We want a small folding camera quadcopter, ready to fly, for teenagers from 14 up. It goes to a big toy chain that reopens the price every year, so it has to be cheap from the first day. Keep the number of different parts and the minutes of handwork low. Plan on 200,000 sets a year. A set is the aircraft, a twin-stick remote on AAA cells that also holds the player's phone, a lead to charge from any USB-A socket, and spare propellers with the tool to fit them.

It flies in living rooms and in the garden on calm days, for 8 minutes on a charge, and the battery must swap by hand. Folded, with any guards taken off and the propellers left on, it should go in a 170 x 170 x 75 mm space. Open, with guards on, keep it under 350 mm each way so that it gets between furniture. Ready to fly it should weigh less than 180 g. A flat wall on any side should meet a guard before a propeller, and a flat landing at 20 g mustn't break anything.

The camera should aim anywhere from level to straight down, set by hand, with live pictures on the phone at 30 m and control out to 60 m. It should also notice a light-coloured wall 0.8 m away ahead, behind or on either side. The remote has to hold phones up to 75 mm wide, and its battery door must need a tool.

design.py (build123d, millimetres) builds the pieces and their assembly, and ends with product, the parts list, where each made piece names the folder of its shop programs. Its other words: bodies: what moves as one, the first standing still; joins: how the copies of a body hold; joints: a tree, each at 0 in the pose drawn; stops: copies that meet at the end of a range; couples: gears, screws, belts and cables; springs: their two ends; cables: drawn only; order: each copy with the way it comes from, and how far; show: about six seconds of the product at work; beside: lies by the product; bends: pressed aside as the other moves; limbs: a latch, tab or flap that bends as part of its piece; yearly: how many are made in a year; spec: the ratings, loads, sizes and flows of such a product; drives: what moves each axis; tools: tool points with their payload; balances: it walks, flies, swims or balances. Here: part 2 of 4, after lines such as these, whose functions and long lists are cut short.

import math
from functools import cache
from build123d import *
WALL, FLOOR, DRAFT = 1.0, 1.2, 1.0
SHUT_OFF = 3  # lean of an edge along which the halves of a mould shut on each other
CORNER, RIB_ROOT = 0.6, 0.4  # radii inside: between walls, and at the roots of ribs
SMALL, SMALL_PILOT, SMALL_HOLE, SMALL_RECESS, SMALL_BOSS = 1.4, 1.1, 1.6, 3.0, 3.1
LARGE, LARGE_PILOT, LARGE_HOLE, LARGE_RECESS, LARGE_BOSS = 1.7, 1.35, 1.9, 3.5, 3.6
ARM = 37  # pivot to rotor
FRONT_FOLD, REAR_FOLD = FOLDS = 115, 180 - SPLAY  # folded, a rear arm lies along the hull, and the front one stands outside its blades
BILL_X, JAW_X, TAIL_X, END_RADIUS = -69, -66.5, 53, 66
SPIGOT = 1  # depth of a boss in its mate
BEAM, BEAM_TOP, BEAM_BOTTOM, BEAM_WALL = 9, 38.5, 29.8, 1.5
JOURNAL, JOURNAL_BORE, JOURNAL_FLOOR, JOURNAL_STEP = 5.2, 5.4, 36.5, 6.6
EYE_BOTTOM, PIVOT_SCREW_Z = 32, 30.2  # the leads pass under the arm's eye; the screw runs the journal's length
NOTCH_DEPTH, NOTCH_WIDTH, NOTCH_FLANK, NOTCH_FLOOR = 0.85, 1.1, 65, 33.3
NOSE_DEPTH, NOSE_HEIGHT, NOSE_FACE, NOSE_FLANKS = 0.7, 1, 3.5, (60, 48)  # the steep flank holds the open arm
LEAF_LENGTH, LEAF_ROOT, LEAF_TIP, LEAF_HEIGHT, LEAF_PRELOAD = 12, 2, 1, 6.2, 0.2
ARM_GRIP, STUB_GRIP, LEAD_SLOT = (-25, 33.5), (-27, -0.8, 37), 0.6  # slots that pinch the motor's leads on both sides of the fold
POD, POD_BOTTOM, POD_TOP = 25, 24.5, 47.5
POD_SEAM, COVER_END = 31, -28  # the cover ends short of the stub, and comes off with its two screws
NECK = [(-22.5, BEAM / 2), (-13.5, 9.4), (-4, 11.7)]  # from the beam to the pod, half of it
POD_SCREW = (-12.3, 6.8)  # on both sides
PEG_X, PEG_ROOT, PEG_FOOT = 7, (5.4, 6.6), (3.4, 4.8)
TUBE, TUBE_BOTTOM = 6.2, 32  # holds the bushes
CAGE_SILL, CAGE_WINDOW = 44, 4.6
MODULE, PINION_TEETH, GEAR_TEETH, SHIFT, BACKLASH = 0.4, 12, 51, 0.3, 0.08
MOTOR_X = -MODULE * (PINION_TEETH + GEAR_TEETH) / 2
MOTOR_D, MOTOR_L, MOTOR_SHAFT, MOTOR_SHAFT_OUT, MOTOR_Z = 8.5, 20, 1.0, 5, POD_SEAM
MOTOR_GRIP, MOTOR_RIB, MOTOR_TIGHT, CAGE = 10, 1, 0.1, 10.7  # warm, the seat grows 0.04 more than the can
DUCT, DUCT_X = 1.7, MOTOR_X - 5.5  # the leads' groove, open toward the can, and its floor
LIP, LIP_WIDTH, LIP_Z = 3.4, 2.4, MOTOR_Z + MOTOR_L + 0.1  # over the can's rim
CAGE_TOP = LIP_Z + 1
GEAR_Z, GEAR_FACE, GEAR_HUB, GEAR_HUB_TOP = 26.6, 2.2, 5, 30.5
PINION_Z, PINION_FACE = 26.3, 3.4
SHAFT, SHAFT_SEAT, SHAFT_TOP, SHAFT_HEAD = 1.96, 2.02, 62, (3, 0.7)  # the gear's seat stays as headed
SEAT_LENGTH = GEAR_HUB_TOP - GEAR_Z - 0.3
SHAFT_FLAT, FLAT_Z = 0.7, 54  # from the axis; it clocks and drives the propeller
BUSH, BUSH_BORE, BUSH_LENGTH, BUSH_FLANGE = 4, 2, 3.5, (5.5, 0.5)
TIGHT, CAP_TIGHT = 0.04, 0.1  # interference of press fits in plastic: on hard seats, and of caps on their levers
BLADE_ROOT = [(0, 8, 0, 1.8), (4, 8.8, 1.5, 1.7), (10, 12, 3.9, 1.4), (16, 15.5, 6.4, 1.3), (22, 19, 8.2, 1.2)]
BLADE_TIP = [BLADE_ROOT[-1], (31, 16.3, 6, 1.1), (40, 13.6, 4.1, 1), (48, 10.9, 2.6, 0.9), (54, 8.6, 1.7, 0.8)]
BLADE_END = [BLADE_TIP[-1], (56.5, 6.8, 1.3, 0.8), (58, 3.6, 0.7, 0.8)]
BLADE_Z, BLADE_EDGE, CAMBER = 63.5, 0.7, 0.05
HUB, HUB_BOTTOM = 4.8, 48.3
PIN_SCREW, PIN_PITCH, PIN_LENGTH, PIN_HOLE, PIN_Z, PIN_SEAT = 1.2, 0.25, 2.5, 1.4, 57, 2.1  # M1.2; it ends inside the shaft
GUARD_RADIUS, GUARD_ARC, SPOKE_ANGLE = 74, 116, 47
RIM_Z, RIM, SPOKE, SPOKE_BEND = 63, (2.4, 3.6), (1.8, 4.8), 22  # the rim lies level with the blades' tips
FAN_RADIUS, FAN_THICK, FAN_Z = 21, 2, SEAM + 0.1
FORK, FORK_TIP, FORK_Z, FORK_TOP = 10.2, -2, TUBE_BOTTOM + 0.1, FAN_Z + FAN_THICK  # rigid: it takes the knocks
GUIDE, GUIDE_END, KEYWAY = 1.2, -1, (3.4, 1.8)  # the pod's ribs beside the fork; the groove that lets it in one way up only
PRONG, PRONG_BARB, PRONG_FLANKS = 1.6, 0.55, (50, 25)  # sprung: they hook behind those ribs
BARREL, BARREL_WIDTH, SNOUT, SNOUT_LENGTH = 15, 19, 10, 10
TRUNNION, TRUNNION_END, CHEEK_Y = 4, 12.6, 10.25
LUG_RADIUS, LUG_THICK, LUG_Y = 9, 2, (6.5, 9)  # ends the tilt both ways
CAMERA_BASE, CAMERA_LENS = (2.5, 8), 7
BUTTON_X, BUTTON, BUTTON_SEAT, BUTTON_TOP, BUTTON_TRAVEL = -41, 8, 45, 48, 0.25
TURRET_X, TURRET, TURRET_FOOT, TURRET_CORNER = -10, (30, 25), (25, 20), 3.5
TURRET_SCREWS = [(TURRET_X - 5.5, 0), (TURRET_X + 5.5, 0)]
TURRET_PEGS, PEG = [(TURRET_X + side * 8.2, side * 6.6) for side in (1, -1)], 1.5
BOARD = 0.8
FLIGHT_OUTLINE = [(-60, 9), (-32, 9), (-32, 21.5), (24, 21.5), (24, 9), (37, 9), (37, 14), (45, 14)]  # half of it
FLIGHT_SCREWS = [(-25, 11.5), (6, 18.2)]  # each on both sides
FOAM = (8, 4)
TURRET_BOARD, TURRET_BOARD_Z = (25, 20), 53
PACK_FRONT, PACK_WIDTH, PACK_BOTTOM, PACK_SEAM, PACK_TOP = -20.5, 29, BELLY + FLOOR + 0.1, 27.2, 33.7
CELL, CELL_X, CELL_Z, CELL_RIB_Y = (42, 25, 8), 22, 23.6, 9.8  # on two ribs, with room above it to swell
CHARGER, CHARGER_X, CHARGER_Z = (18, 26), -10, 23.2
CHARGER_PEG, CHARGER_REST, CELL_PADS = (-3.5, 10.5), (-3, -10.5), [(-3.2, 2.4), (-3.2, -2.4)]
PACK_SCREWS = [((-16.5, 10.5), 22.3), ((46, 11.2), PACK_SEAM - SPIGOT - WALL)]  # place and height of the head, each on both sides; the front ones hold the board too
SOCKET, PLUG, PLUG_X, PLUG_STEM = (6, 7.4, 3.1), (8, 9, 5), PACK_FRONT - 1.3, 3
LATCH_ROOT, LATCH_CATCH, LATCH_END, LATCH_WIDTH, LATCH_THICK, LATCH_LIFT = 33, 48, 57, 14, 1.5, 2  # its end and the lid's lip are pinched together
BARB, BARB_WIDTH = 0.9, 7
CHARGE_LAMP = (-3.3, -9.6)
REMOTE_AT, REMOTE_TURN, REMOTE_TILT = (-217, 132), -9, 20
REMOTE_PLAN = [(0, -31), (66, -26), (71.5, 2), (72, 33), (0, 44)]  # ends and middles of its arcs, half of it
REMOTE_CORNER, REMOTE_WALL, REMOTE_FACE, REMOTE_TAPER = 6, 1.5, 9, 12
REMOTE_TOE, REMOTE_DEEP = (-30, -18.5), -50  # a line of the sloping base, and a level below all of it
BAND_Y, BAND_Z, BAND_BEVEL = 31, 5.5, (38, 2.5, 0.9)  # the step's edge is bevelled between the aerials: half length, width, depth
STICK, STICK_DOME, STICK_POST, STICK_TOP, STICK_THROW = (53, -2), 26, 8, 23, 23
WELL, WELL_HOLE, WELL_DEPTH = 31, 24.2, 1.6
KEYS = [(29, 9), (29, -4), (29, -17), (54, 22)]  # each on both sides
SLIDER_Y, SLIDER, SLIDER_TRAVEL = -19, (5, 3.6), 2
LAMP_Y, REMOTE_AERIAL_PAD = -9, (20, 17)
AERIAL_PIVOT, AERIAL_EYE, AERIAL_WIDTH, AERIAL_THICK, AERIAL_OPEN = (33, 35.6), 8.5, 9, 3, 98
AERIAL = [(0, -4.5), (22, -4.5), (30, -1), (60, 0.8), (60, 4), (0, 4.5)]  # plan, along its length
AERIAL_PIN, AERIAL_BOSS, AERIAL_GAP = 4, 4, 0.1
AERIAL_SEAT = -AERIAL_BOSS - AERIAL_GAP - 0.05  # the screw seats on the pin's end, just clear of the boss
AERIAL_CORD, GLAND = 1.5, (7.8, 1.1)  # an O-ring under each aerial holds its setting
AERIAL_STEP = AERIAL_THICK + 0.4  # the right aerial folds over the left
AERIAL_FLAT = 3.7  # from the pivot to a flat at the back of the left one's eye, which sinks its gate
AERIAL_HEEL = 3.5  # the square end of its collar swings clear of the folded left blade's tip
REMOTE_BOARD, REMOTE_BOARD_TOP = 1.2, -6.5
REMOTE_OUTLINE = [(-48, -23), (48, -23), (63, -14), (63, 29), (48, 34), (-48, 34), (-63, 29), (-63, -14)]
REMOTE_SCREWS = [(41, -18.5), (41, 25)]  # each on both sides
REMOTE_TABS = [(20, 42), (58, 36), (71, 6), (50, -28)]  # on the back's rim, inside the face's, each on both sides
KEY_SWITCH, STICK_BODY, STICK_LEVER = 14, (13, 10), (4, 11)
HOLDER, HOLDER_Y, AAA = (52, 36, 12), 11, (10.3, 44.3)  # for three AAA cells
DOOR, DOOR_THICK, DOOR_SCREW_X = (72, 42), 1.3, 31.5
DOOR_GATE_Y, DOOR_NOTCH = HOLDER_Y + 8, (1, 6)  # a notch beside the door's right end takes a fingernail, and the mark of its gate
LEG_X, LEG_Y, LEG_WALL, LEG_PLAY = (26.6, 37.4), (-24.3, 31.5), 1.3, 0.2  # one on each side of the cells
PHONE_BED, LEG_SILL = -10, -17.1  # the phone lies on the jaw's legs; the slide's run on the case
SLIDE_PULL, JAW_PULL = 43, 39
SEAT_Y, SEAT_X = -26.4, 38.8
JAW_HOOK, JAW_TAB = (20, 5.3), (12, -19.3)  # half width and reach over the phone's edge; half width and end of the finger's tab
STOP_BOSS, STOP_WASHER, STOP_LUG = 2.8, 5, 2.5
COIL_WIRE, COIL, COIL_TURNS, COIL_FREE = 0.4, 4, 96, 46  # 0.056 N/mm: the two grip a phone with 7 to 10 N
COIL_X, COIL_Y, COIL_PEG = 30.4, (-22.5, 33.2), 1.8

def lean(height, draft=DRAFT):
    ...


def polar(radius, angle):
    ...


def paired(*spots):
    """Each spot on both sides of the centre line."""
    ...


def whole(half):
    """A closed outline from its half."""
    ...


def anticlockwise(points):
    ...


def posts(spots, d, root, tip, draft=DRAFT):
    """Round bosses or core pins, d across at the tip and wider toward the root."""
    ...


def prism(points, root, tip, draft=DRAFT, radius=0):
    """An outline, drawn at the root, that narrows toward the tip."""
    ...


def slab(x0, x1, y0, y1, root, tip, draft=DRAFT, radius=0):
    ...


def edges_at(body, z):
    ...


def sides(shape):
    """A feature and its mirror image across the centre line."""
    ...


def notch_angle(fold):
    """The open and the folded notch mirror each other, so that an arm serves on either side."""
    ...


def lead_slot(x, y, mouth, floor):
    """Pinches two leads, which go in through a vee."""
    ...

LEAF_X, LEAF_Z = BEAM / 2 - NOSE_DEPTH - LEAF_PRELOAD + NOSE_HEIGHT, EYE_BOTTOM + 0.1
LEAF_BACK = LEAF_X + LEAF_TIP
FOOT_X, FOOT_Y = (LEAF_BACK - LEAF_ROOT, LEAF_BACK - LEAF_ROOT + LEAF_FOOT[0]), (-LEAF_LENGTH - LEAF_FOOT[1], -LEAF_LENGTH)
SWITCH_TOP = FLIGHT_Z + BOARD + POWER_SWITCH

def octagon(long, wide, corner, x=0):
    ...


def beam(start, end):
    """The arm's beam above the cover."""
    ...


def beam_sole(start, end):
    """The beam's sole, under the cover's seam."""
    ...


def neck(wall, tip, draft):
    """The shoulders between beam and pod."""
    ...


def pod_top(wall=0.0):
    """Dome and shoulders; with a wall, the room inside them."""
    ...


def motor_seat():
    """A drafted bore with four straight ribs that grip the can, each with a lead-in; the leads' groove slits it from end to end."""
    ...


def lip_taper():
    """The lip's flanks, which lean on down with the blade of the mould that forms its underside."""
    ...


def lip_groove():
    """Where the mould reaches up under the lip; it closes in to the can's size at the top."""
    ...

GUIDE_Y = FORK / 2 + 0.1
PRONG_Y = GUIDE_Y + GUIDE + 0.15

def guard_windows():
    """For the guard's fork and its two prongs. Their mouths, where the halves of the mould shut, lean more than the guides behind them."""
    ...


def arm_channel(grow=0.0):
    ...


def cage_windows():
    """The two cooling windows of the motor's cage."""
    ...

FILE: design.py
def arm_with(fold):
    """One moulding from the eye to the bearing tube; the eye is the detent's cam."""
    with BuildPart() as inside:  # the beam's webs run on to the motor's sleeve; ribs guide the guard's fork and hold it down
        add(slab(NECK[0][0] - 2, MOTOR_X - 2, -BEAM / 2, BEAM / 2, BEAM_TOP, POD_SEAM, 0.8))
        add(arm_channel(), mode=Mode.SUBTRACT)
        add(posts([(MOTOR_X, 0)], CAGE + 0.2, POD_TOP, POD_SEAM, 0.9))
        add(sides(slab(GUIDE_END - 0.15, POD / 2, GUIDE_Y - 0.13, GUIDE_Y + GUIDE + 0.13, POD_TOP - 1, POD_SEAM, 0.5)))
        add(sides(slab(-0.6, 0.6, 2, GUIDE_Y + 0.5, POD_TOP - 1, FORK_TOP + 0.1, 0.7)))
        add(pod_top(WALL / 2), mode=Mode.INTERSECT)
    with BuildPart() as arm:
        add([pod_top(), beam(2 - ARM, NECK[0][0] + 3), beam_sole(2 - ARM, COVER_END - 0.2)])
        add([pod_top(WALL), arm_channel()], mode=Mode.SUBTRACT)
        add(slab(-ARM, -ARM + BEAM / 2 + 0.3, -BEAM, BEAM, BEAM_BOTTOM, EYE_BOTTOM, 0), mode=Mode.SUBTRACT)
        add(posts([(-ARM, 0)], BEAM - 0.16, EYE_BOTTOM, BEAM_TOP, 0.7))
        add([posts([(0, 0)], TUBE, POD_TOP - 2, TUBE_BOTTOM, 0.9), posts([(0, 0)], TUBE + 0.4, POD_TOP - 2.2, POD_TOP, 10)])
        roots = arm.edges().filter_by(GeomType.CIRCLE).filter_by(lambda edge: edge.radius < TUBE).filter_by_position(Axis.Z, POD_TOP - 4, POD_TOP - 1)
        fillet(roots, CORNER)  # where the bearing tube passes through the dome
        add(inside.part)
        add(posts([(MOTOR_X, 0)], CAGE, BEAM_TOP - WALL / 2, CAGE_TOP, 0.9))
        add(slab(DUCT_X - 1.2, MOTOR_X - 4, -DUCT / 2 - 1.2, DUCT / 2 + 1.2, BEAM_TOP - WALL / 2, CAGE_TOP - 1, 0.6))  # duct of the leads
        add(slab(ARM_GRIP[0] - 0.55, ARM_GRIP[0] + 0.55, WALL - BEAM / 2, BEAM / 2 - WALL, BEAM_TOP - WALL, POD_SEAM + 0.5))
        add(posts(paired(POD_SCREW), SMALL_BOSS + 0.7, BEAM_TOP - WALL / 2, POD_SEAM))
        add(posts(paired(POD_SCREW), SMALL_BOSS - 0.2, POD_SEAM, POD_SEAM - SPIGOT, 0))
        with BuildPart(mode=Mode.SUBTRACT):
            add([motor_seat(), cage_windows(), *guard_windows()])
            add(lead_slot(ARM_GRIP[0], 0, POD_SEAM + 0.5, ARM_GRIP[1] + 1))
            add(posts([(-ARM, 0)], JOURNAL_BORE - 0.05, EYE_BOTTOM, BEAM_TOP, 0.5))
            add(posts([(-ARM, 0)], JOURNAL_BORE, EYE_BOTTOM, EYE_BOTTOM + 0.3, 45))
            notch = prism(whole([(BEAM / 2 + out, NOTCH_WIDTH / 2 + lean(1, 90 - NOTCH_FLANK) * out) for out in (-NOTCH_DEPTH, 0.3)]), BEAM_TOP, NOTCH_FLOOR, 0.5)
            add(sides(notch.moved(Location((-ARM, 0, 0), notch_angle(fold)))))
            add(posts(paired(POD_SCREW), SMALL_PILOT - 0.05, POD_SEAM - SPIGOT, BEAM_TOP - 1.5, 0.5))
            for end, way_in in ((TUBE_BOTTOM, 1), (POD_TOP, -1)):
                add(posts([(0, 0)], BUSH - TIGHT, end, end + way_in * BUSH_LENGTH, 0))
                add(posts([(0, 0)], BUSH - TIGHT, end, end + way_in * 0.3, 30))
                add(posts([(0, 0)], SHAFT + 1, end, (POD_TOP + TUBE_BOTTOM) / 2))
            add(posts([polar(6.4, a) for a in (0, 33, -33, 128, -128)], 2.4, POD_TOP - 5, POD_TOP, 0))
        add(slab(POD / 2 - 2.6, POD / 2 - 0.6, -0.6, 0.6, 43, FORK_TOP - KEYWAY[1] + 0.3, 0.6) & pod_top(WALL / 2))  # key in the fork's groove
        add(slab(MOTOR_X + LIP, MOTOR_X + MOTOR_D / 2 + 0.6, -LIP_WIDTH, LIP_WIDTH, CAGE_SILL - 2, CAGE_TOP, 0) & lip_taper())
        add(lip_groove(), mode=Mode.SUBTRACT)  # leaves a lip over the can
    return arm.part


def make_front_arm():
    return arm_with(FRONT_FOLD)


def make_arm():
    return arm_with(REAR_FOLD)


def oval_loft(*levels):
    """Ellipses (x, z, length, width), joined straight."""
    with BuildPart() as body:
        for x, z, long, wide in levels:
            with BuildSketch(Plane.XY.offset(z)):
                with Locations((x, 0)):
                    Ellipse(long / 2, wide / 2)
        loft(ruled=True)
    return body.part


@cache
def pod_bottom(wall=0.0):
    """Gear cup, keel round the pinion, and peg; with a wall, the room inside them."""
    radius, floor = POD / 2 - wall, POD_BOTTOM + wall
    with BuildPart() as body:
        with BuildSketch(Plane.XZ) as cup:
            Polygon((0, floor), (radius - 0.15, floor), (radius, POD_SEAM), (0, POD_SEAM), align=None)
            fillet(cup.vertices().group_by(Axis.Y)[0].sort_by(Axis.X)[-1], 2.2 - wall)
        revolve(axis=Axis.Z)
        add(oval_loft((MOTOR_X + 0.6, floor + 0.2, 9.8 - 1.6 * wall, 8.7 - 1.8 * wall), (MOTOR_X - 2.9, BEAM_BOTTOM + wall + 0.4, 14.4 - 1.6 * wall, 10.2 - 1.8 * wall)))
        grow = [v - 2 * wall for v in PEG_ROOT], [v - 1.8 * wall for v in PEG_FOOT]
        add(oval_loft((PEG_X, 7 * wall, *grow[1]), (PEG_X, floor - 2.5, *grow[0]), (PEG_X, floor + 0.4, *(v + 2.2 - wall for v in grow[0]))))
    return body.part


def make_pod_cover():
    with BuildPart() as ledges:  # under the motor
        add(sides(slab(MOTOR_X - 2.4, MOTOR_X - 1.2, 3.2, 4.8, POD_BOTTOM, MOTOR_Z - 0.05, 0.6)))
        add(pod_bottom(WALL / 2), mode=Mode.INTERSECT)
    with BuildPart() as sill:  # closes the window under the guard's fork
        add(posts([(0, 0)], POD - 0.1, POD_SEAM, TUBE_BOTTOM))
        add(posts([(0, 0)], POD - 2 * WALL, POD_SEAM, TUBE_BOTTOM, 0), mode=Mode.SUBTRACT)
        add(slab(0, POD, -FORK / 2, FORK / 2, POD_SEAM, TUBE_BOTTOM, 5), mode=Mode.INTERSECT)
    with BuildPart() as cover:
        add(pod_bottom())
        chamfer(cover.edges().group_by(Axis.Z)[0], 0.5)
        add([neck(0, BEAM_BOTTOM, 5), beam_sole(COVER_END, NECK[0][0] + 3)])
        add(pod_bottom(WALL), mode=Mode.SUBTRACT)
        add(posts(paired(POD_SCREW), SMALL_RECESS + 1.7, POD_SEAM, POD_SEAM - SPIGOT - WALL, 0))
        add([ledges.part, sill.part])
        with BuildPart(mode=Mode.SUBTRACT):
            add(posts(paired(POD_SCREW), SMALL_HOLE, POD_SEAM - SPIGOT - WALL, POD_SEAM, 0))
            add(posts(paired(POD_SCREW), SMALL_BOSS - 0.15, POD_SEAM, POD_SEAM - SPIGOT, 4))
            add(posts([polar(6, a) for a in (75, -75, 140, -140)], 4, POD_BOTTOM - 1, POD_BOTTOM + 2, 0))
    return cover.part


def make_detent_spring():
    """A tapered leaf, tangent to the arm's cam and drawn free: fitted, the cam bends it out by the preload. It lets go at about 150 mN m, 4 N on the pod."""
    apex, (steep, gentle) = LEAF_X - NOSE_HEIGHT, (lean(1, 90 - flank) for flank in NOSE_FLANKS)
    hold, release = NOSE_DEPTH * steep - NOTCH_WIDTH / 2, NOTCH_WIDTH / 2 - NOSE_DEPTH * gentle
    start, end = hold - NOSE_HEIGHT * steep, release + NOSE_HEIGHT * gentle
    with BuildPart() as nose:  # with a lead-in for the cam, either way up
        with BuildSketch():
            Polygon((apex, release), (apex, hold), (LEAF_X, start), (LEAF_X, end), align=None)
        extrude(amount=NOSE_FACE / 2, both=True)
        with BuildSketch(Plane.XZ):
            Polygon((apex, NOSE_FACE / 2 - 0.6), (apex + 0.6, NOSE_FACE / 2), (apex, NOSE_FACE / 2), align=None)
            Polygon((apex, -NOSE_FACE / 2), (apex + 0.6, -NOSE_FACE / 2), (apex, 0.6 - NOSE_FACE / 2), align=None)
        extrude(amount=2, both=True, mode=Mode.SUBTRACT)
    with BuildPart() as spring:
        with BuildSketch():
            Polygon((FOOT_X[0], FOOT_Y[0]), (FOOT_X[1], FOOT_Y[0]), (FOOT_X[1], FOOT_Y[1]), (LEAF_BACK, FOOT_Y[1]), (LEAF_BACK, 0), (LEAF_BACK - 0.3, end),
                    (LEAF_X, end), (LEAF_X, start), (FOOT_X[0], FOOT_Y[1]), align=None)
        extrude(amount=LEAF_HEIGHT / 2, both=True)
        chamfer(spring.edges().filter_by(Axis.Y).filter_by_position(Axis.Y, *FOOT_Y), 0.3)
        add(nose.part)
    return spring.part


SPOKE_Z, GRIP = FAN_Z + FAN_THICK / 2, TUBE / 2 + 0.15


def spoke_line():
    """A spoke's centre line, in the plane through the rotor's axis."""
    with BuildLine(Plane.XZ) as line:
        Line((POD / 2 + 0.8, SPOKE_Z), (SPOKE_BEND, SPOKE_Z))  # from inside the collar
        TangentArc((SPOKE_BEND, SPOKE_Z), (GUARD_RADIUS - 1.3, RIM_Z), tangent=(1, 0))  # its end stays behind the rim's outside
    return line.wire()


def keyway(grow=0.0):
    half = KEYWAY[0] / 2 + grow
    return slab(0, POD / 2 + grow, -half, half, FORK_TOP, FORK_TOP - KEYWAY[1] - grow, 0)


def make_guard():
    inner, (hold, lead_in) = POD / 2 + 0.15, (lean(PRONG_BARB + 0.15, 90 - flank) for flank in PRONG_FLANKS)
    barb_x, barb_y = GUIDE_END + 0.05 - hold, GUIDE_Y + GUIDE - PRONG_BARB
    prong_tip = barb_x - 0.4 - lead_in - 0.6
    with BuildPart() as spoke:
        with BuildSketch(Plane.YZ.offset(POD / 2 + 0.8)):
            with Locations((0, SPOKE_Z)):
                Ellipse(SPOKE[1] / 2, SPOKE[0] / 2, rotation=90)
        sweep(path=spoke_line())
    with BuildPart() as clip:
        with BuildSketch(Plane.XY.offset(FORK_Z)):
            Polygon(*whole([(FORK_TIP, FORK / 2 - 0.5), (FORK_TIP + 1, FORK / 2), (POD, FORK / 2)])[::-1], align=None)  # fork, astride the bearing tube
            Circle(GRIP, mode=Mode.SUBTRACT)
            Polygon(*whole([(FORK_TIP, GRIP + 0.4), (FORK_TIP + 1, GRIP), (0, GRIP)])[::-1], align=None, mode=Mode.SUBTRACT)
            prong = [(POD, PRONG_Y), (POD, PRONG_Y + PRONG), (prong_tip + 1, PRONG_Y + PRONG), (prong_tip, PRONG_Y + PRONG - 0.4), (prong_tip, PRONG_Y + 0.3),
                     (barb_x - 0.4, barb_y), (barb_x, barb_y), (barb_x + hold, PRONG_Y)]
            for side in (1, -1):
                Polygon(*anticlockwise([(x, side * y) for x, y in prong]), align=None)
            Circle(inner + 0.6, mode=Mode.INTERSECT)
        extrude(amount=FORK_TOP - FORK_Z)
        with BuildSketch(Plane.XZ):  # lead-in between the washer and the ribs
            Polygon((FORK_TIP, FORK_Z), (FORK_TIP + 1, FORK_Z), (FORK_TIP, FORK_Z + 0.5), align=None)
            Polygon((FORK_TIP, FORK_TOP - 0.5), (FORK_TIP + 1, FORK_TOP), (FORK_TIP, FORK_TOP), align=None)
        extrude(amount=FORK / 2, both=True, mode=Mode.SUBTRACT)
        add(keyway(), mode=Mode.SUBTRACT)
    with BuildPart() as guard:
        with BuildSketch(Plane.XZ.rotated((0, 0, -GUARD_ARC / 2))):
            with Locations((GUARD_RADIUS, RIM_Z)):
                Ellipse(RIM[1] / 2, RIM[0] / 2, rotation=90)
        revolve(axis=Axis.Z, revolution_arc=GUARD_ARC)
        with BuildSketch(Plane.XZ.rotated((0, 0, -SPOKE_ANGLE - 7))):  # fan, with a collar against the pod
            Polygon((inner, SPOKE_Z), (inner + 0.04, FORK_Z), (inner + 1.3, FORK_Z), (inner + 2.5, FAN_Z), (FAN_RADIUS, FAN_Z), (FAN_RADIUS, FORK_TOP), (inner + 1.3, FORK_TOP),
                    (inner + 1.1, BEAM_TOP), (inner + 0.04, BEAM_TOP), align=None)
        revolve(axis=Axis.Z, revolution_arc=2 * SPOKE_ANGLE + 14)
        with PolarLocations(0, 3, -SPOKE_ANGLE, 3 * SPOKE_ANGLE):
            add(spoke.part)
        add(clip.part)
    return guard.part


def blade_line(row):
    """Leading edge, middle and trailing edge of a blade's camber line, as (y, z)."""
    radius, chord, drop, _ = row
    front = min(BLADE_ROOT[0][1], chord + 0.6) / 2
    return (front, BLADE_Z), (front - chord / 2, BLADE_Z - drop / 2 + CAMBER * chord), (front - chord, BLADE_Z - drop)


BLADE_SPANS = (BLADE_ROOT, BLADE_TIP, BLADE_END)


def make_propeller_b():
    """Turns anticlockwise, seen from above."""
    with BuildPart() as blade:
        for span in BLADE_SPANS:
            for row in span:
                with BuildSketch(Plane.YZ.offset(row[0])):
                    with BuildLine():
                        halves = (BLADE_EDGE / 2, row[3] / 2, BLADE_EDGE / 2)
                        upper, lower = ([(y, z + way * half) for (y, z), half in zip(blade_line(row), halves)] for way in (1, -1))
                        ThreePointArc(*upper)
                        ThreePointArc(*lower)
                        Line(upper[0], lower[0])
                        Line(upper[2], lower[2])
                    make_face()
            loft()
    with BuildPart() as propeller:
        with PolarLocations(0, 2):
            add(blade.part)
        add(posts([(0, 0)], HUB, BLADE_Z, HUB_BOTTOM, 0.6))
        add(posts([(0, 0)], HUB - 1.6, BLADE_Z, BLADE_Z + 1.4, 20))  # flat for the sprue
        with BuildPart(mode=Mode.SUBTRACT):  # the bore bottoms on the shaft's end, and a ramp leads its flat onto the shaft's
            add(posts([(0, 0)], BUSH_BORE, HUB_BOTTOM, SHAFT_TOP, 0))
            add(posts([(0, 0)], BUSH_BORE, HUB_BOTTOM, HUB_BOTTOM + 0.5, 35))
            add(flat_cutter(SHAFT_FLAT + 0.02, FLAT_Z + 1, 1), mode=Mode.SUBTRACT)
        add(pin_core(), mode=Mode.SUBTRACT)
    return propeller.part


def flat_cutter(offset, start, ramp=0):
    """What a flat on -y takes away, from start to the shaft's end."""
    with BuildPart() as cutter:
        with BuildSketch(Plane.YZ):
            Polygon((-offset, start), (-offset, SHAFT_TOP), (-offset - 1, SHAFT_TOP), (-offset - 1, start - ramp), align=None)
        extrude(amount=SHAFT, both=True)
    return cutter.part


def pin_core(length=2):
    """Clearance hole and spot face of the screw that holds a propeller against its shaft's flat."""
    with BuildPart() as core:
        with Locations(Plane.XZ.shift_origin((0, 0, PIN_Z)).offset(SHAFT_FLAT)):
            Cylinder(PIN_HOLE / 2, PIN_SEAT, align=(Align.CENTER, Align.CENTER, Align.MIN))
            with Locations((0, 0, PIN_SEAT - SHAFT_FLAT)):
                Cylinder(1.3, length, align=(Align.CENTER, Align.CENTER, Align.MIN))
    return core.part


def make_propeller_a():
    """Turns clockwise, seen from above."""
    with BuildPart() as propeller:
        add(make_propeller_b())
        mirror(about=Plane.XZ, mode=Mode.REPLACE)
    return propeller.part


def teeth(count, shift, first=180):
    """Involute teeth of 20 degrees and full height, one of them at the angle first."""
    pitch, pressure = MODULE * count / 2, math.radians(20)
    base, root, tip = pitch * math.cos(pressure), pitch + MODULE * (shift - 1.25), pitch + MODULE * (shift + 1)
    thick = MODULE * (math.pi / 2 + 2 * shift * math.tan(pressure)) - BACKLASH / 2

    def half(radius):
        angle = math.acos(min(base / radius, 1))
        return math.degrees(thick / (2 * pitch) + math.tan(pressure) - pressure - math.tan(angle) + angle)

    start = max(base, root)
    with BuildSketch() as wheel:
        with BuildLine():
            for k in range(count):
                at = first + 360 * k / count
                for way in (-1, 1):
                    ThreePointArc(*[polar(r, at + way * half(r)) for r in (start, (start + tip) / 2, tip)])
                    if root < base:
                        Line(polar(root, at + way * half(root)), polar(base, at + way * half(base)))
                Line(polar(tip, at - half(tip)), polar(tip, at + half(tip)))
                Line(polar(root, at + half(root)), polar(root, at + 360 / count - half(root)))
        make_face()
    return wheel.sketch


def make_rotor_gear():
    with BuildPart() as gear:
        extrude(teeth(GEAR_TEETH, -SHIFT), amount=GEAR_FACE, dir=(0, 0, 1))
        add(posts([(0, 0)], MODULE * GEAR_TEETH - 3.6, GEAR_FACE, WALL, 5), mode=Mode.SUBTRACT)
        add(posts([(0, 0)], GEAR_HUB, WALL, GEAR_HUB_TOP - GEAR_Z))
        add(posts([polar(5.7, 72 * k) for k in range(5)], 4.2, 0, WALL, 0), mode=Mode.SUBTRACT)
        add(posts([(0, 0)], SHAFT_SEAT - TIGHT, 0, GEAR_HUB_TOP - GEAR_Z, 0), mode=Mode.SUBTRACT)
        add(posts([(0, 0)], SHAFT_SEAT - TIGHT, 0, 0.4, 25), mode=Mode.SUBTRACT)
    return gear.part


def make_rotor_shaft():
    """Headed, knurled where the gear sits, and tapped across its flat."""
    with BuildPart() as shaft:
        add(posts([(0, 0)], SHAFT, 0, SHAFT_TOP - GEAR_Z, 0))
        chamfer(shaft.edges().group_by(Axis.Z)[-1], 0.3)
        add(posts([(0, 0)], SHAFT_SEAT, 0, SEAT_LENGTH, 0))
        add(posts([(0, 0)], SHAFT_HEAD[0], 0, -SHAFT_HEAD[1], 0))
        add(flat_cutter(SHAFT_FLAT, FLAT_Z).moved(Pos(0, 0, -GEAR_Z)), mode=Mode.SUBTRACT)
        with Locations((0, 0, PIN_Z - GEAR_Z)):
            Cylinder(PIN_SCREW / 2, SHAFT + 1, rotation=(90, 0, 0), mode=Mode.SUBTRACT)
    return shaft.part


def camera_body(wall=0.0):
    """Barrel and snout, above their seam; with a wall, the room inside them."""
    with BuildPart() as body:
        with BuildSketch() as barrel:
            half = BARREL_WIDTH / 2 - wall
            Polygon((0, -half), (BARREL / 2 - wall, 0.15 - half), (BARREL / 2 - wall, half - 0.15), (0, half), align=None)
            fillet(barrel.vertices().group_by(Axis.X)[-1], 1.4 - wall)
        revolve(axis=Axis.Y, revolution_arc=-180)
        with BuildSketch():
            radius, front = SNOUT / 2 - 1.45 * wall, -SNOUT_LENGTH - wall
            Polygon((-3, 0), (-3, radius), (front + 0.6, radius), (front + 0.1, radius - 0.5 * (not wall)), (front, 0), align=None)
        revolve(axis=Axis.X, revolution_arc=180)
    return body.part


def make_camera_shell():
    """Two of these, one turned over, make the pod."""
    thick, half = CAMERA_BASE[0], CAMERA_BASE[1] / 2 + 0.03
    with BuildPart() as seat:  # a channel on each side of the module's square base sets its horizon and its depth
        add(sides(slab(-1.2, thick + 1.2, 3, half + 1.3, BARREL / 2, 0, 0.6)))
        add(slab(-0.2, thick + 0.2, -half - 0.15, half + 0.15, 0, half, 2), mode=Mode.SUBTRACT)
        add(slab(-3, 0.5, -CAMERA_LENS / 2 - 0.2, CAMERA_LENS / 2 + 0.2, 0, half, 2), mode=Mode.SUBTRACT)
        add(camera_body(WALL / 2), mode=Mode.INTERSECT)
    with BuildPart() as shell:
        add(camera_body())
        with BuildSketch():
            with Locations((0, -TRUNNION_END)):
                Rectangle(TRUNNION / 2, 2 * TRUNNION_END, align=Align.MIN)
        revolve(axis=Axis.Y, revolution_arc=-180)
        add(sides(slab(BARREL / 2 - 1, LUG_RADIUS, LUG_Y[0], LUG_Y[1] - 0.6, 0, LUG_THICK / 2, 0)))
        add(camera_body(WALL), mode=Mode.SUBTRACT)
        add(seat.part)
        add(posts([(0, TRUNNION_END - 2)], 1.2, 0, -0.9, 0))
        add(posts([(0, 2 - TRUNNION_END)], 1.3, 0, 1, 0), mode=Mode.SUBTRACT)
        add(slab(3.9, 5.4, -3, 3, 1, BARREL / 2, 0), mode=Mode.SUBTRACT)  # the flat cable's slot
    return shell.part


def pack_half(tip, wall=0.0):
    return slab(PACK_FRONT + wall, TAIL_X - wall, -PACK_WIDTH / 2 + wall, PACK_WIDTH / 2 - wall, PACK_SEAM, tip + math.copysign(wall, PACK_SEAM - tip), DRAFT, 1.8 - wall)


def pack_room(tip):
    """The inside of tray or lid, rounded into its floor."""
    with BuildPart() as room:
        add(pack_half(tip, WALL))
        fillet(room.edges().group_by(Axis.Z)[-1 if tip > PACK_SEAM else 0], CORNER)
    return room.part


def pack_ports():
    """Notches for the power socket, the charging socket and the latch."""
    return [slab(PACK_FRONT - 2, PACK_FRONT + 1.5, -SOCKET[1] / 2 - 0.3, SOCKET[1] / 2 + 0.3, PACK_SEAM, CHARGER_Z + BOARD - 0.1, SHUT_OFF),
            slab(CHARGER_X - 4.4, CHARGER_X + 4.4, -PACK_WIDTH / 2 - 2, -PACK_WIDTH / 2 + 1.5, PACK_SEAM, CHARGER_Z + BOARD - 0.4, SHUT_OFF),
            slab(TAIL_X - 2, LATCH_END + 2, -LATCH_WIDTH / 2 - 1.2, LATCH_WIDTH / 2 + 1.2, PACK_SEAM, PACK_BOTTOM + WALL / 2, SHUT_OFF)]


def make_battery_tray():
    floor, half, top = PACK_BOTTOM + WALL, LATCH_WIDTH / 2, PACK_BOTTOM + LATCH_THICK
    (front, _), (tail, _), cell_front = *PACK_SCREWS, CELL_X - CELL[0] / 2
    with BuildPart() as tray:
        add(pack_half(PACK_BOTTOM))
        add([pack_room(PACK_BOTTOM), *pack_ports()], mode=Mode.SUBTRACT)
        add(posts([CHARGER_PEG, CHARGER_REST], 2.6, floor, CHARGER_Z, 0))
        add(posts([CHARGER_PEG], PEG, CHARGER_Z, CHARGER_Z + BOARD + 0.6, 0))
        add(posts(paired(front), SMALL_RECESS + 1.8, floor, CHARGER_Z, 0))
        add(posts(paired(tail), SMALL_RECESS + 2, floor, PACK_SEAM, 0.6))  # these end the cell's room
        add(sides(slab(cell_front - 1, tail[0] - 2, CELL_RIB_Y - 0.6, CELL_RIB_Y + 0.6, floor, CELL_Z)))
        add(sides(slab(cell_front - 1.5, cell_front - 0.2, CELL_RIB_Y - 0.7, CELL_RIB_Y + 0.7, floor, PACK_SEAM)))
        add(slab(LATCH_ROOT, LATCH_END, -half - 1, half + 1, PACK_BOTTOM, floor, 0), mode=Mode.SUBTRACT)
        with BuildSketch(Plane.XZ):  # latch, with a ridge for the thumb
            Polygon((LATCH_ROOT - 4, floor), (LATCH_ROOT - 4, PACK_BOTTOM), (LATCH_END - 1.8, PACK_BOTTOM), (LATCH_END - 1.2, PACK_BOTTOM - 0.8), (LATCH_END, PACK_BOTTOM - 0.8),
                    (LATCH_END, top), (LATCH_ROOT - 2, top), align=None)
        extrude(amount=half, both=True)
        with BuildSketch(Plane.XZ):
            Polygon((LATCH_CATCH - 5, PACK_BOTTOM), (LATCH_CATCH - 1.2, PACK_BOTTOM - BARB), (LATCH_CATCH, PACK_BOTTOM - BARB), (LATCH_CATCH, PACK_BOTTOM), align=None)
        extrude(amount=BARB_WIDTH / 2, both=True)
        with BuildPart(mode=Mode.SUBTRACT):
            for spot, head in PACK_SCREWS:
                add([posts(paired(spot), SMALL_RECESS, PACK_BOTTOM, head, 0.6), posts(paired(spot), SMALL_HOLE, head, head + WALL, 0)])
            add(posts(paired(tail), SMALL_BOSS + 0.05, PACK_SEAM, PACK_SEAM - SPIGOT, 3))
    return tray.part


def make_battery_lid():
    roof, board, half = PACK_TOP - WALL, CHARGER_Z + BOARD, LATCH_WIDTH / 2
    (front, _), (tail, _) = PACK_SCREWS
    with BuildPart() as lid:
        add(pack_half(PACK_TOP))
        chamfer(lid.edges().group_by(Axis.Z)[-1], 0.5)
        add(pack_room(PACK_TOP), mode=Mode.SUBTRACT)
        add(posts([CHARGER_PEG], 3.4, roof, board, 0.5))  # over the peg: it locates the lid and holds the board
        add(posts([CHARGER_PEG], PEG + 0.1, board, roof - 0.5, 0.5), mode=Mode.SUBTRACT)
        for spot, tip in ((front, board), (tail, PACK_SEAM - SPIGOT)):
            add(posts(paired(spot), SMALL_BOSS - 0.1, roof, tip, 0.5))
            add(sides(slab(spot[0] - 0.5, spot[0] + 0.5, spot[1] + 1, PACK_WIDTH / 2 - WALL / 2, roof, PACK_SEAM, 0.5)))
            add(posts(paired(spot), SMALL_PILOT - 0.05, tip, roof - 0.5, 0.5), mode=Mode.SUBTRACT)
        add(slab(TAIL_X - WALL, TAIL_X, -half - 0.9, half + 0.9, PACK_SEAM, PACK_BOTTOM + LATCH_THICK + LATCH_LIFT))  # apron, which ends the latch's travel
        add(slab(TAIL_X - WALL / 2, LATCH_END, -half, half, PACK_SEAM, PACK_SEAM + 1.3))  # lip for the finger
        add(posts([CHARGE_LAMP], 1.5, roof, PACK_TOP, 0), mode=Mode.SUBTRACT)
    return lid.part


def circuit_board(outline, holes, d, thick=BOARD):
    with BuildPart() as board:
        with BuildSketch() as plan:
            Polygon(*anticlockwise(outline), align=None)
            fillet(plan.vertices(), 1)
            with Locations(*holes):
                Circle(d / 2, mode=Mode.SUBTRACT)
        extrude(amount=thick, dir=(0, 0, 1))
    return board.part


CHARGER_OUTLINE = whole([(CHARGER_X - CHARGER[0] / 2, CHARGER[1] / 2), (CHARGER_X + CHARGER[0] / 2, CHARGER[1] / 2)])
TURRET_OUTLINE = octagon(*TURRET_BOARD, 3.5, TURRET_X)


def make_flight_board():
    return circuit_board(whole(FLIGHT_OUTLINE), paired(*FLIGHT_SCREWS), SMALL_HOLE)


def make_turret_board():
    return circuit_board(TURRET_OUTLINE, TURRET_SCREWS + TURRET_PEGS, SMALL_HOLE)


def make_charging_board():
    return circuit_board(CHARGER_OUTLINE, [CHARGER_PEG, *paired(PACK_SCREWS[0][0])], SMALL_HOLE)


def make_barometer_foam():
    with BuildPart() as foam:
        with BuildSketch():
            RectangleRounded(FOAM[0] + 2, FOAM[0] + 2, 1)
        extrude(amount=FOAM[1])
    return foam.part


# Remote

REMOTE_BASE = Plane((0, *REMOTE_TOE), (1, 0, 0), (0, *polar(1, 90 - REMOTE_TILT)))
CELL_ROWS = [k * (HOLDER[1] - 1.5) / 3 for k in (-1, 0, 1)]
KEY_SEAT = REMOTE_BOARD_TOP + KEY_SWITCH + BUTTON_SEAT - SWITCH_TOP
REMOTE_JOINT = REMOTE_BOARD_TOP - REMOTE_BOARD - SPIGOT  # the face's bosses pass through the board into the back's
REMOTE_SCREW_Z = REMOTE_JOINT - REMOTE_WALL
CELL_TOP = REMOTE_BOARD_TOP - REMOTE_BOARD - 1 - AAA[0]
DOOR_SCREWS = [(side * DOOR_SCREW_X, HOLDER_Y) for side in (-1, 1)]
DOOR_SCREW_Z = REMOTE_TOE[1] - lean(HOLDER_Y - REMOTE_TOE[0], REMOTE_TILT) + 2.6


def across(*spots):
    """Each spot on the left and on the right."""
    return [(side * x, y) for x, y in spots for side in (-1, 1)]


def remote_body(levels):
    """The remote's plan, lofted through (height, inset)."""
    with BuildPart() as body:
        for z, inset in levels:
            front, near, waist, far, back = [(x - inset * a, y - inset * b) for (x, y), (a, b) in zip(REMOTE_PLAN, [(0, -1), (0.85, -0.87), (1, 0), (1, 0.75), (0, 1)])]
            with BuildSketch(Plane.XY.offset(z)) as plan:
                with BuildLine():
                    ThreePointArc((-near[0], near[1]), front, near)
                    ThreePointArc(near, waist, far)
                    ThreePointArc(far, back, (-far[0], far[1]))
                    ThreePointArc(*[(-x, y) for x, y in (far, waist, near)])
                make_face()
                fillet(plan.vertices(), max(REMOTE_CORNER - inset / 2, 2))
        loft(ruled=True)
    return body.part


def remote_top(wall=0.0):
    """The face with its lower band for the aerials; with a wall, the room inside it."""
    with BuildPart() as body:
        brow, roof, band = REMOTE_FACE - 1.5 - 0.6 * wall, REMOTE_FACE - wall, BAND_Z - wall
        add(remote_body([(0, wall), (REMOTE_FACE - 4.5 - 0.2 * wall, 0.3 + wall), (brow, 1.6 + 0.8 * wall), (roof, 4.2 + 0.3 * wall)]))
        if wall == REMOTE_WALL:
            fillet(edges_at(body, brow), wall)
        add(slab(-90, 90, BAND_Y - wall - 0.2, 60, REMOTE_FACE + 2, band, 3), mode=Mode.SUBTRACT)
        if wall == REMOTE_WALL:
            fillet(edges_at(body, roof).filter_by(GeomType.LINE) + edges_at(body, band).filter_by(GeomType.LINE, reverse=True), wall / 2)
    return body.part


def make_remote_face():
    roof, sticks, keys, pivots = REMOTE_FACE - REMOTE_WALL, across(STICK), across(*KEYS), across(AERIAL_PIVOT)
    with BuildPart() as face:
        add(remote_top())
        add(remote_top(REMOTE_WALL), mode=Mode.SUBTRACT)
        add(posts(sticks, WELL - 2, roof + 0.2, roof - WELL_DEPTH, 25))
        add(posts(keys, BUTTON + 2.6, roof + 0.2, KEY_SEAT, 0))
        add(posts(across(*REMOTE_SCREWS), LARGE_BOSS, roof + 0.2, REMOTE_JOINT + 0.4, 0.6))
        add(posts(across(*REMOTE_SCREWS), LARGE_BOSS - 0.5, REMOTE_JOINT + 0.4, REMOTE_JOINT, 30))
        add([slab(x - 3, x + 3, y - 0.6, y + 0.6, roof + 0.2, REMOTE_BOARD_TOP, 0.5) for x, y in across(*REMOTE_SCREWS)])  # shoulders for the board
        add(posts(pivots, AERIAL_PIN + 2.6, BAND_Z - 1, BAND_Z - AERIAL_BOSS, 0))
        add(posts(pivots, GLAND[0] + 2.2, BAND_Z - 1, BAND_Z - GLAND[1] - FLOOR, 0))
        stop = slab(-1, 4.6, AERIAL_WIDTH / 2, AERIAL_WIDTH / 2 + 3, BAND_Z - 0.5, BAND_Z + 2.4, 0).moved(Location((*pivots[0], 0), AERIAL_OPEN))
        add([stop, stop.mirror(Plane.YZ)])
        with BuildSketch(Plane.YZ):
            half, wide, deep = BAND_BEVEL
            Polygon((BAND_Y - wide, REMOTE_FACE), (BAND_Y, REMOTE_FACE - deep), (BAND_Y, REMOTE_FACE), align=None)
        extrude(amount=half, both=True, mode=Mode.SUBTRACT)
        with BuildPart(mode=Mode.SUBTRACT):
            add(posts(sticks, WELL_HOLE, REMOTE_FACE, REMOTE_FACE - WELL_DEPTH, math.degrees(math.atan2((WELL - WELL_HOLE) / 2, WELL_DEPTH))))
            add(posts(sticks, WELL_HOLE, roof - WELL_DEPTH, REMOTE_FACE - WELL_DEPTH, 0))
            add([posts(keys, BUTTON + 0.4, KEY_SEAT, REMOTE_FACE, 0), posts(keys, BUTTON + 0.4, KEY_SEAT, KEY_SEAT + 0.3, 35)])
            add(posts(across(*REMOTE_SCREWS), LARGE_PILOT, REMOTE_JOINT, REMOTE_JOINT + 7.5, 0))
            add(posts(pivots, AERIAL_PIN + 0.2, BAND_Z - AERIAL_BOSS, BAND_Z, 0))
            add(posts(pivots, GLAND[0], BAND_Z - GLAND[1], BAND_Z, 0))
            add(posts([(0, LAMP_Y)], 2, roof, REMOTE_FACE, 0))
            half = (SLIDER[0] + SLIDER_TRAVEL) / 2 + 0.2
            add(slab(-half, half, SLIDER_Y - SLIDER[1] / 2 - 0.2, SLIDER_Y + SLIDER[1] / 2 + 0.2, roof, REMOTE_FACE, 0, 0.6))
    return face.part


def under_base(offset):
    """All that lies below the sloping base, raised by offset."""
    return slab(-100, 100, -30, 110, offset, -50, 0).moved(REMOTE_BASE.location)


def remote_taper(wall=0.0):
    return remote_body([(0, wall), (REMOTE_DEEP, wall + lean(REMOTE_DEEP, REMOTE_TAPER))])


def seat_y(z):
    return SEAT_Y + lean(z, REMOTE_TAPER)


def remote_bottom(wall=0.0):
    """The back, with the recess for the clamp's jaw; with a wall, the room inside it."""
    with BuildPart() as recess:
        with BuildSketch(Plane.YZ):
            Polygon((-40, 0), (-40, REMOTE_DEEP), (seat_y(REMOTE_DEEP) + wall, REMOTE_DEEP), (SEAT_Y + wall, 0), align=None)
        extrude(amount=SEAT_X + 5, both=True)
        half = SEAT_X + wall + lean(REMOTE_DEEP, 0.6)
        add(slab(-half, half, -45, 0, REMOTE_DEEP, 1, 0.6), mode=Mode.INTERSECT)
    with BuildPart() as body:
        add(remote_taper(wall))
        add([under_base(wall), recess.part], mode=Mode.SUBTRACT)
    return body.part


def left_and_right(*shapes):
    """Features of the remote's right half and their mirror images."""
    return [*shapes, *[shape.mirror(Plane.YZ) for shape in shapes]]


LEG_FLOOR, LEG_TOP = LEG_SILL + 0.1, PHONE_BED - FLOOR  # the slide's underside, and that of the jaw's legs
JAW_BOTTOM = LEG_FLOOR + LEG_WALL + LEG_PLAY
STOP_X, STOP_Y = LEG_X[1] - LEG_WALL - LEG_PLAY - STOP_BOSS / 2, LEG_Y[1] - STOP_LUG - STOP_BOSS / 2 - 0.3

COIL_Z, COIL_LENGTH = (LEG_TOP + LEG_FLOOR + LEG_WALL) / 2, COIL_Y[1] - COIL_Y[0] - COIL_PEG


def leg_notches():
    """Where the clamp's legs and the heads of its stop screws pass the seat."""
    grow, half = LEG_PLAY + lean(LEG_SILL, 0.6), STOP_WASHER / 2 + LEG_PLAY
    return left_and_right(slab(LEG_X[0] - grow, LEG_X[1] + grow, SEAT_Y - 0.5, SEAT_Y + 7, 0, LEG_SILL, 0.6), slab(STOP_X - half, STOP_X + half, SEAT_Y + 1, SEAT_Y + 7.5, LEG_SILL, LEG_SILL - 2, 0))


def door_plan(grow, offset, longer=0.0):
    """The door's outline, from far below up to a plane above the base."""
    half = DOOR[0] / 2 + grow + longer
    with BuildPart() as body:
        add(slab(-half, half, HOLDER_Y - DOOR[1] / 2 - grow, HOLDER_Y + DOOR[1] / 2 - 2 + grow, REMOTE_DEEP, -10, 0, 3 + grow))
        add(under_base(offset), mode=Mode.INTERSECT)
    return body.part


def remote_recesses():
    """What the outer half of the mould forms: the door's seat with its notch, and the screws' wells."""
    reach, wide = DOOR_NOTCH
    notch = slab(DOOR[0] / 2 - 2, DOOR[0] / 2 + reach, DOOR_GATE_Y - wide / 2, DOOR_GATE_Y + wide / 2, REMOTE_DEEP, -10, 0, CORNER) & under_base(DOOR_THICK)
    return [door_plan(0.2, DOOR_THICK), notch, posts(DOOR_SCREWS, LARGE_RECESS + 2.6, REMOTE_DEEP, DOOR_SCREW_Z + 1.3, 0.5), posts(across(*REMOTE_SCREWS), LARGE_RECESS, REMOTE_DEEP, REMOTE_SCREW_Z, 0.5)]


def make_remote_back():
    underside, guide_x, stop_y = REMOTE_BOARD_TOP - REMOTE_BOARD, LEG_X[1] + LEG_PLAY, LEG_Y[1] - STOP_LUG - SLIDE_PULL

    def rib(x0, x1, y0, y1, top):
        """Sizes at its top."""
        grow = lean(REMOTE_DEEP - top, 0.55)
        return slab(x0 - grow, x1 + grow, y0 - grow, y1 + grow, REMOTE_DEEP, top, 0.55)

    with BuildPart() as room:
        add(remote_bottom(REMOTE_WALL))
        fillet(room.faces().filter_by(REMOTE_BASE).edges(), REMOTE_WALL / 2)
        with BuildPart(mode=Mode.SUBTRACT):
            add(door_plan(REMOTE_WALL, DOOR_THICK + REMOTE_WALL, 0.6))  # the door's seat runs on into the guides
            add(posts(across(*REMOTE_SCREWS), LARGE_RECESS + 2.2, REMOTE_DEEP, underside, 0.5))
            add(posts(DOOR_SCREWS, LARGE_RECESS + 4.8, REMOTE_DEEP, DOOR_SCREW_Z + 2.6, 0.5))
            add(posts(DOOR_SCREWS, LARGE_BOSS, DOOR_SCREW_Z + 2, DOOR_SCREW_Z + 8))
            # for the clamp's slide: a rail under each leg, a guide beside it, a stop in front of its lug, and one behind it that bears the spring's post
            add(left_and_right(rib(LEG_X[0] + 0.5, LEG_X[0] + 1.5, SEAT_Y, STOP_Y, LEG_SILL), rib(guide_x + 0.1, guide_x + 1.1, SEAT_Y, REMOTE_SCREWS[1][1], LEG_TOP),
                               rib(LEG_X[0] + 1, COIL_X + 1, stop_y - 1.2, stop_y, LEG_SILL), rib(COIL_X - 0.6, COIL_X + 0.6, LEG_Y[1] + 0.05, 45, LEG_FLOOR + LEG_WALL)))
            add(posts(across((COIL_X, COIL_Y[1])), COIL_PEG - 0.1, REMOTE_DEEP, underside - 0.1, 0.6))
        fillet(room.edges().filter_by(Axis((0, 0, 0), REMOTE_BASE.y_dir), tolerance=1).filter_by(lambda edge: edge.length > 30), RIB_ROOT)  # roots of rails and guides
    with BuildPart() as tabs:
        add([remote_body([(-6.5, REMOTE_WALL + 0.8), (0, REMOTE_WALL - 0.5)]), remote_body([(0, REMOTE_WALL + 0.1), (1.5, REMOTE_WALL + 0.35)])])
        add(remote_body([(-6.5, REMOTE_WALL + 1.45), (1.5, REMOTE_WALL + 1.3)]), mode=Mode.SUBTRACT)
        with BuildPart(mode=Mode.INTERSECT):
            add(posts(across(*REMOTE_TABS), 9, -7, 2))
    with BuildPart() as back:
        add(remote_bottom())
        add(room.part, mode=Mode.SUBTRACT)
        add(tabs.part)
        add([*remote_recesses(), *leg_notches()], mode=Mode.SUBTRACT)
        add(slab(-JAW_HOOK[0] - 0.4, JAW_HOOK[0] + 0.4, SEAT_Y - 0.5, SEAT_Y + 3, 0, -2.1, SHUT_OFF), mode=Mode.SUBTRACT)  # takes the jaw's hook when the jaw is shut
        add(slab(-HOLDER[0] / 2 - 0.8, HOLDER[0] / 2 + 0.8, HOLDER_Y - HOLDER[1] / 2 - 0.3, HOLDER_Y + HOLDER[1] / 2 - 0.5, REMOTE_DEEP, -10, 0, 1), mode=Mode.SUBTRACT)
        add([posts(across(*REMOTE_SCREWS), LARGE_HOLE, REMOTE_SCREW_Z, underside, 0), posts(across(*REMOTE_SCREWS), LARGE_BOSS + 0.2, underside, REMOTE_JOINT, 0)], mode=Mode.SUBTRACT)
        add(posts(DOOR_SCREWS, LARGE_PILOT, DOOR_SCREW_Z, DOOR_SCREW_Z + 7, 0), mode=Mode.SUBTRACT)
    return back.part


def make_remote_door():
    with BuildPart() as door:
        add(door_plan(0, DOOR_THICK))
        add(posts(DOOR_SCREWS, LARGE_RECESS + 2.2, DOOR_SCREW_Z - 5, DOOR_SCREW_Z + 1.3, 0.5))
        add([slab(-10, 10, HOLDER_Y + y - 0.8, HOLDER_Y + y + 0.8, REMOTE_DEEP + 8, CELL_TOP - 0.5, 0.6) for y in CELL_ROWS])  # ribs that keep the cells in
        add(under_base(0.1), mode=Mode.SUBTRACT)
        add(posts(DOOR_SCREWS, LARGE_RECESS, DOOR_SCREW_Z - 6, DOOR_SCREW_Z, 0.5), mode=Mode.SUBTRACT)
        add(posts(DOOR_SCREWS, LARGE_HOLE, DOOR_SCREW_Z, DOOR_SCREW_Z + 2, 0), mode=Mode.SUBTRACT)
    return door.part


def make_clamp_slide():
    """Two channels on a cross bar. At its tail each has a horn that runs under the board, and a lug that ends its travel."""
    (x0, x1), (front, tail), floor = LEG_X, LEG_Y, LEG_FLOOR + LEG_WALL
    with BuildPart() as leg:
        add(slab(x0, x1, front - 1.1, tail, floor, LEG_FLOOR, 0))
        add([slab(x, x + LEG_WALL, front, tail, floor, LEG_TOP - 0.05) for x in (x0, x1 - LEG_WALL)])
        fillet(edges_at(leg, floor).filter_by(Axis.Y).filter_by_position(Axis.X, x0 + 1, COIL_X), CORNER)
        add(slab(x1 - LEG_WALL, x1, tail - STOP_LUG - 0.1, tail, floor, REMOTE_BOARD_TOP - REMOTE_BOARD - LEG_PLAY))
        add(slab(x0 + 2, COIL_X + 1, tail - STOP_LUG, tail, LEG_FLOOR, LEG_FLOOR - 1.8, 0))
        with BuildSketch(Plane.XY.offset(LEG_FLOOR)):  # slot for the jaw's boss
            with Locations((STOP_X, STOP_Y - JAW_PULL / 2)):
                SlotOverall(JAW_PULL + STOP_BOSS + 0.1, STOP_BOSS + 2 * LEG_PLAY, rotation=90)
        extrude(amount=LEG_WALL, mode=Mode.SUBTRACT)
    with BuildPart() as slide:
        add(left_and_right(leg.part))
        add(slab(-x0, x0, front - 1.1, seat_y(floor) - LEG_PLAY, floor, LEG_FLOOR, 0))
    return slide.part


def make_clamp_jaw():
    (x0, x1), floor, top = LEG_X, JAW_BOTTOM, -LEG_PLAY
    (hook_x, reach), (tab_x, tab_z), front = JAW_HOOK, JAW_TAB, REMOTE_PLAN[0][1] - 2
    with BuildPart() as hook:
        add(remote_taper(REMOTE_WALL / 2))
        add(remote_body([(0, REMOTE_WALL + reach + 0.5), (-1.2, REMOTE_WALL + reach + 0.5), (-1.7, REMOTE_WALL + 2.3), (-4.5, REMOTE_WALL / 2 + 1.6)]), mode=Mode.SUBTRACT)  # nearly flat over the phone
        add(slab(-hook_x, hook_x, front, REMOTE_PLAN[0][1] + REMOTE_WALL + reach, top, -4.5, 0), mode=Mode.INTERSECT)
    with BuildPart() as leg:  # a strip with a heel behind the wall, and a blade under it
        with BuildSketch(Plane.YZ.offset(x0)):
            heel, tail = LEG_Y[0] - LEG_PLAY, LEG_Y[1] - STOP_LUG - 0.1
            Polygon((front, PHONE_BED), (front, floor), (heel - 0.1, floor), (heel, LEG_TOP), (tail, LEG_TOP), (tail, PHONE_BED), align=None)
        extrude(amount=x1 - x0)
        add(slab(STOP_X, STOP_X + STOP_BOSS / 2, front, STOP_Y, LEG_TOP, floor))
        fillet(edges_at(leg, LEG_TOP).filter_by(Axis.Y).filter_by_position(Axis.X, COIL_X, STOP_X + 0.1), CORNER)
    with BuildPart() as jaw:
        add([slab(LEG_PLAY - SEAT_X, SEAT_X - LEG_PLAY, front, LEG_Y[0] + 1, top, floor, 0.6), slab(-tab_x, tab_x, front, LEG_Y[0], floor, tab_z, 20)])
        add(remote_taper(REMOTE_WALL), mode=Mode.SUBTRACT)
        add(left_and_right(leg.part))
        add(remote_taper(), mode=Mode.INTERSECT)
        add(hook.part)
        add(posts(across((COIL_X, COIL_Y[0])), COIL_PEG - 0.15, LEG_TOP, floor))
        add(posts(across((STOP_X, STOP_Y)), STOP_BOSS - 0.1, LEG_TOP, LEG_SILL, 0.6))
        add(posts(across((STOP_X, STOP_Y)), SMALL_PILOT - 0.05, LEG_SILL, LEG_TOP - 0.5, 0.6), mode=Mode.SUBTRACT)
    return jaw.part


def make_clamp_spring():
    """It pulls; a loop at each end hangs on a peg."""
    with BuildPart() as spring:
        add(posts([(0, 0)], COIL, 0, COIL_LENGTH, 0))
        add(posts([(0, 0)], COIL - 2 * COIL_WIRE, 0, COIL_LENGTH, 0), mode=Mode.SUBTRACT)
    return spring.part


def make_stick():
    """Dome and post about the gimbal's pivot. The dome is wider than its hole in the face, which keeps it on the lever."""
    radius, post, rim = STICK_DOME / 2, STICK_POST / 2, 2
    inner, socket = radius - 1.2, STICK_LEVER[0] / 2 - CAP_TIGHT / 2

    def on(sphere, r):
        return r, math.sqrt(sphere ** 2 - r ** 2)

    with BuildPart() as stick:
        with BuildSketch(Plane.XZ):
            with BuildLine():
                outside, inside = on(radius, rim)[::-1], on(inner, rim)[::-1]
                RadiusArc(outside, on(radius, post), -radius)
                Polyline(on(radius, post), (post - 0.2, STICK_TOP - 0.5), (post - 0.7, STICK_TOP), (post - 1.5, STICK_TOP), (post - 2.2, STICK_TOP - 0.6), (0, STICK_TOP - 0.6), (0, STICK_TOP - 2), (1.4, STICK_TOP - 2),
                         (1.6, STICK_LEVER[1]), (socket, STICK_LEVER[1]), (socket, 7.4), (socket + 0.3, 7), (socket + 1.2, 7), on(inner, socket + 1.3))
                RadiusArc(on(inner, socket + 1.3), inside, inner)
                Line(inside, outside)
            make_face()
        revolve(axis=Axis.Z)
        with PolarLocations(0, 8):  # crown for the thumb
            add(slab(post - 1.5, post - 0.6, -0.45, 0.45, STICK_TOP - 0.3, STICK_TOP + 0.6, 0))
    return stick.part


def make_slider():
    """Cap of the remote's power switch; the board's top lies on z = 0."""
    roof = REMOTE_FACE - REMOTE_WALL - REMOTE_BOARD_TOP - 0.2
    with BuildPart() as slider:
        add(slab(-6.5, 6.5, -3, 3, roof, roof - 1.1, 0, 0.8))
        add(slab(-SLIDER[0] / 2, SLIDER[0] / 2, -SLIDER[1] / 2, SLIDER[1] / 2, roof, roof + 2.6, 0, 0.6))
        add(slab(-2.2, 2.2, -2.2, 2.2, roof - 1.1, 6))
        add(slab(TIGHT / 2 - 1, 1 - TIGHT / 2, TIGHT / 2 - 1, 1 - TIGHT / 2, 6, 8.7, 0), mode=Mode.SUBTRACT)
        add(posts([(0, 0)], 1.5, 8.7, roof + 1, 0.5), mode=Mode.SUBTRACT)
    return slider.part


def aerial_blade(z):
    """A dummy, as on all such toys: the radio's own aerial is a wire inside the case."""
    with BuildPart() as blade:
        with BuildSketch(Plane.XY.offset(z)) as plan:
            Polygon(*AERIAL, align=None)
            fillet(plan.vertices().filter_by(lambda v: v.X > 0), 1.4)
            Circle(AERIAL_EYE / 2)
        extrude(amount=AERIAL_THICK)
        chamfer(blade.edges().group_by(Axis.Z)[-1], 0.6)
        add(posts([(0, 0)], AERIAL_PIN, z, AERIAL_SEAT, 0))
    return blade.part


def make_left_aerial():
    with BuildPart() as aerial:
        add(aerial_blade(0))
        add(slab(-AERIAL_EYE, -AERIAL_FLAT, -AERIAL_EYE, AERIAL_EYE, AERIAL_THICK, 0, 0), mode=Mode.SUBTRACT)
        add(posts([(0, 0)], LARGE_PILOT, AERIAL_SEAT, 1.8, 0), mode=Mode.SUBTRACT)
    return aerial.part


def make_right_aerial():
    with BuildPart() as aerial:
        add(aerial_blade(AERIAL_STEP).mirror(Plane.XZ))
        with BuildSketch(Plane.XY.offset(AERIAL_STEP)):  # collar, whose square end meets the stops
            Circle(AERIAL_EYE / 2)
            Rectangle(AERIAL_HEEL, AERIAL_WIDTH, align=(Align.MIN, Align.CENTER))
        extrude(amount=-AERIAL_STEP, taper=0.6)
        add(posts([(0, 0)], LARGE_PILOT - 0.15, AERIAL_SEAT, AERIAL_STEP + 1.8, 0.55), mode=Mode.SUBTRACT)
    return aerial.part


def make_remote_board():
    return circuit_board(REMOTE_OUTLINE, across(*REMOTE_SCREWS), LARGE_BOSS + 0.2, REMOTE_BOARD)


# Bought parts


def make_screw(d, length, washer=0, tip=0.4):
    """Pan-head screw with a cross recess; the head bears on z = 0. tip: how far its end tapers, in diameters."""
    head, high = 0.95 * d, 0.83 * d
    with BuildPart() as screw:
        with BuildSketch(Plane.XZ):
            Polygon((0, -length), ((0.5 - tip) * d, -length), (d / 2, 2 * tip * d - length), (d / 2, 0), (head, 0), (head, 0.55 * high), (0.7 * head, high), (0, high), align=None)
        revolve(axis=Axis.Z)
        if washer:
            add(posts([(0, 0)], washer, 0, 0.5, 0))
        with BuildSketch(Plane.XY.offset(high / 2)):
            Rectangle(d, 0.25 * d)
            Rectangle(0.25 * d, d)
        extrude(amount=high, mode=Mode.SUBTRACT)
    return screw.part


def make_motor_can():
    """The front face lies on z = 0, and the shaft points to +z."""
    with BuildPart() as can:
        add(posts([(0, 0)], MOTOR_D, 0, -MOTOR_L, 0))
        fillet(can.edges().group_by(Axis.Z)[-1], 0.4)
        add(posts([(0, 0)], 3, 0, 0.5, 0))
        add(posts([(0, 0)], MOTOR_D - 1, -MOTOR_L, 0.4 - MOTOR_L, 0), mode=Mode.SUBTRACT)  # the brush cap lies inside the rim
        add(posts([(0, 0)], MOTOR_SHAFT + 0.06, 0.5, 2 - MOTOR_L, 0), mode=Mode.SUBTRACT)
    return can.part


def make_motor_shaft():
    with BuildPart() as shaft:
        add(posts([(0, 0)], MOTOR_SHAFT, 2.1 - MOTOR_L, MOTOR_SHAFT_OUT, 0))
        chamfer(shaft.edges().group_by(Axis.Z)[-1], 0.1)
    return shaft.part


def make_pinion():
    """Brass; it comes fitted on the motor's shaft."""
    with BuildPart() as pinion:
        extrude(teeth(PINION_TEETH, SHIFT, 180 / PINION_TEETH), amount=PINION_FACE, dir=(0, 0, 1))
        add(posts([(0, 0)], MOTOR_SHAFT, 0, PINION_FACE, 0), mode=Mode.SUBTRACT)
    return pinion.part


def make_camera_module():
    """It looks along +z."""
    (thick, wide), front = CAMERA_BASE, SNOUT_LENGTH - 0.6
    with BuildPart() as camera:
        add(slab(-wide / 2, wide / 2, -wide / 2, wide / 2, 0, -thick, 0))
        with BuildSketch(Plane.XZ):
            Polygon((0, 0), (CAMERA_LENS / 2, 0), (CAMERA_LENS / 2, front), (2.6, front), (1.5, front - 0.8), (0, front - 0.4), align=None)
        revolve(axis=Axis.Z)
    return camera.part


def make_ring(bore, cord):
    with BuildPart() as ring:
        Torus((bore + cord) / 2, cord / 2)
    return ring.part
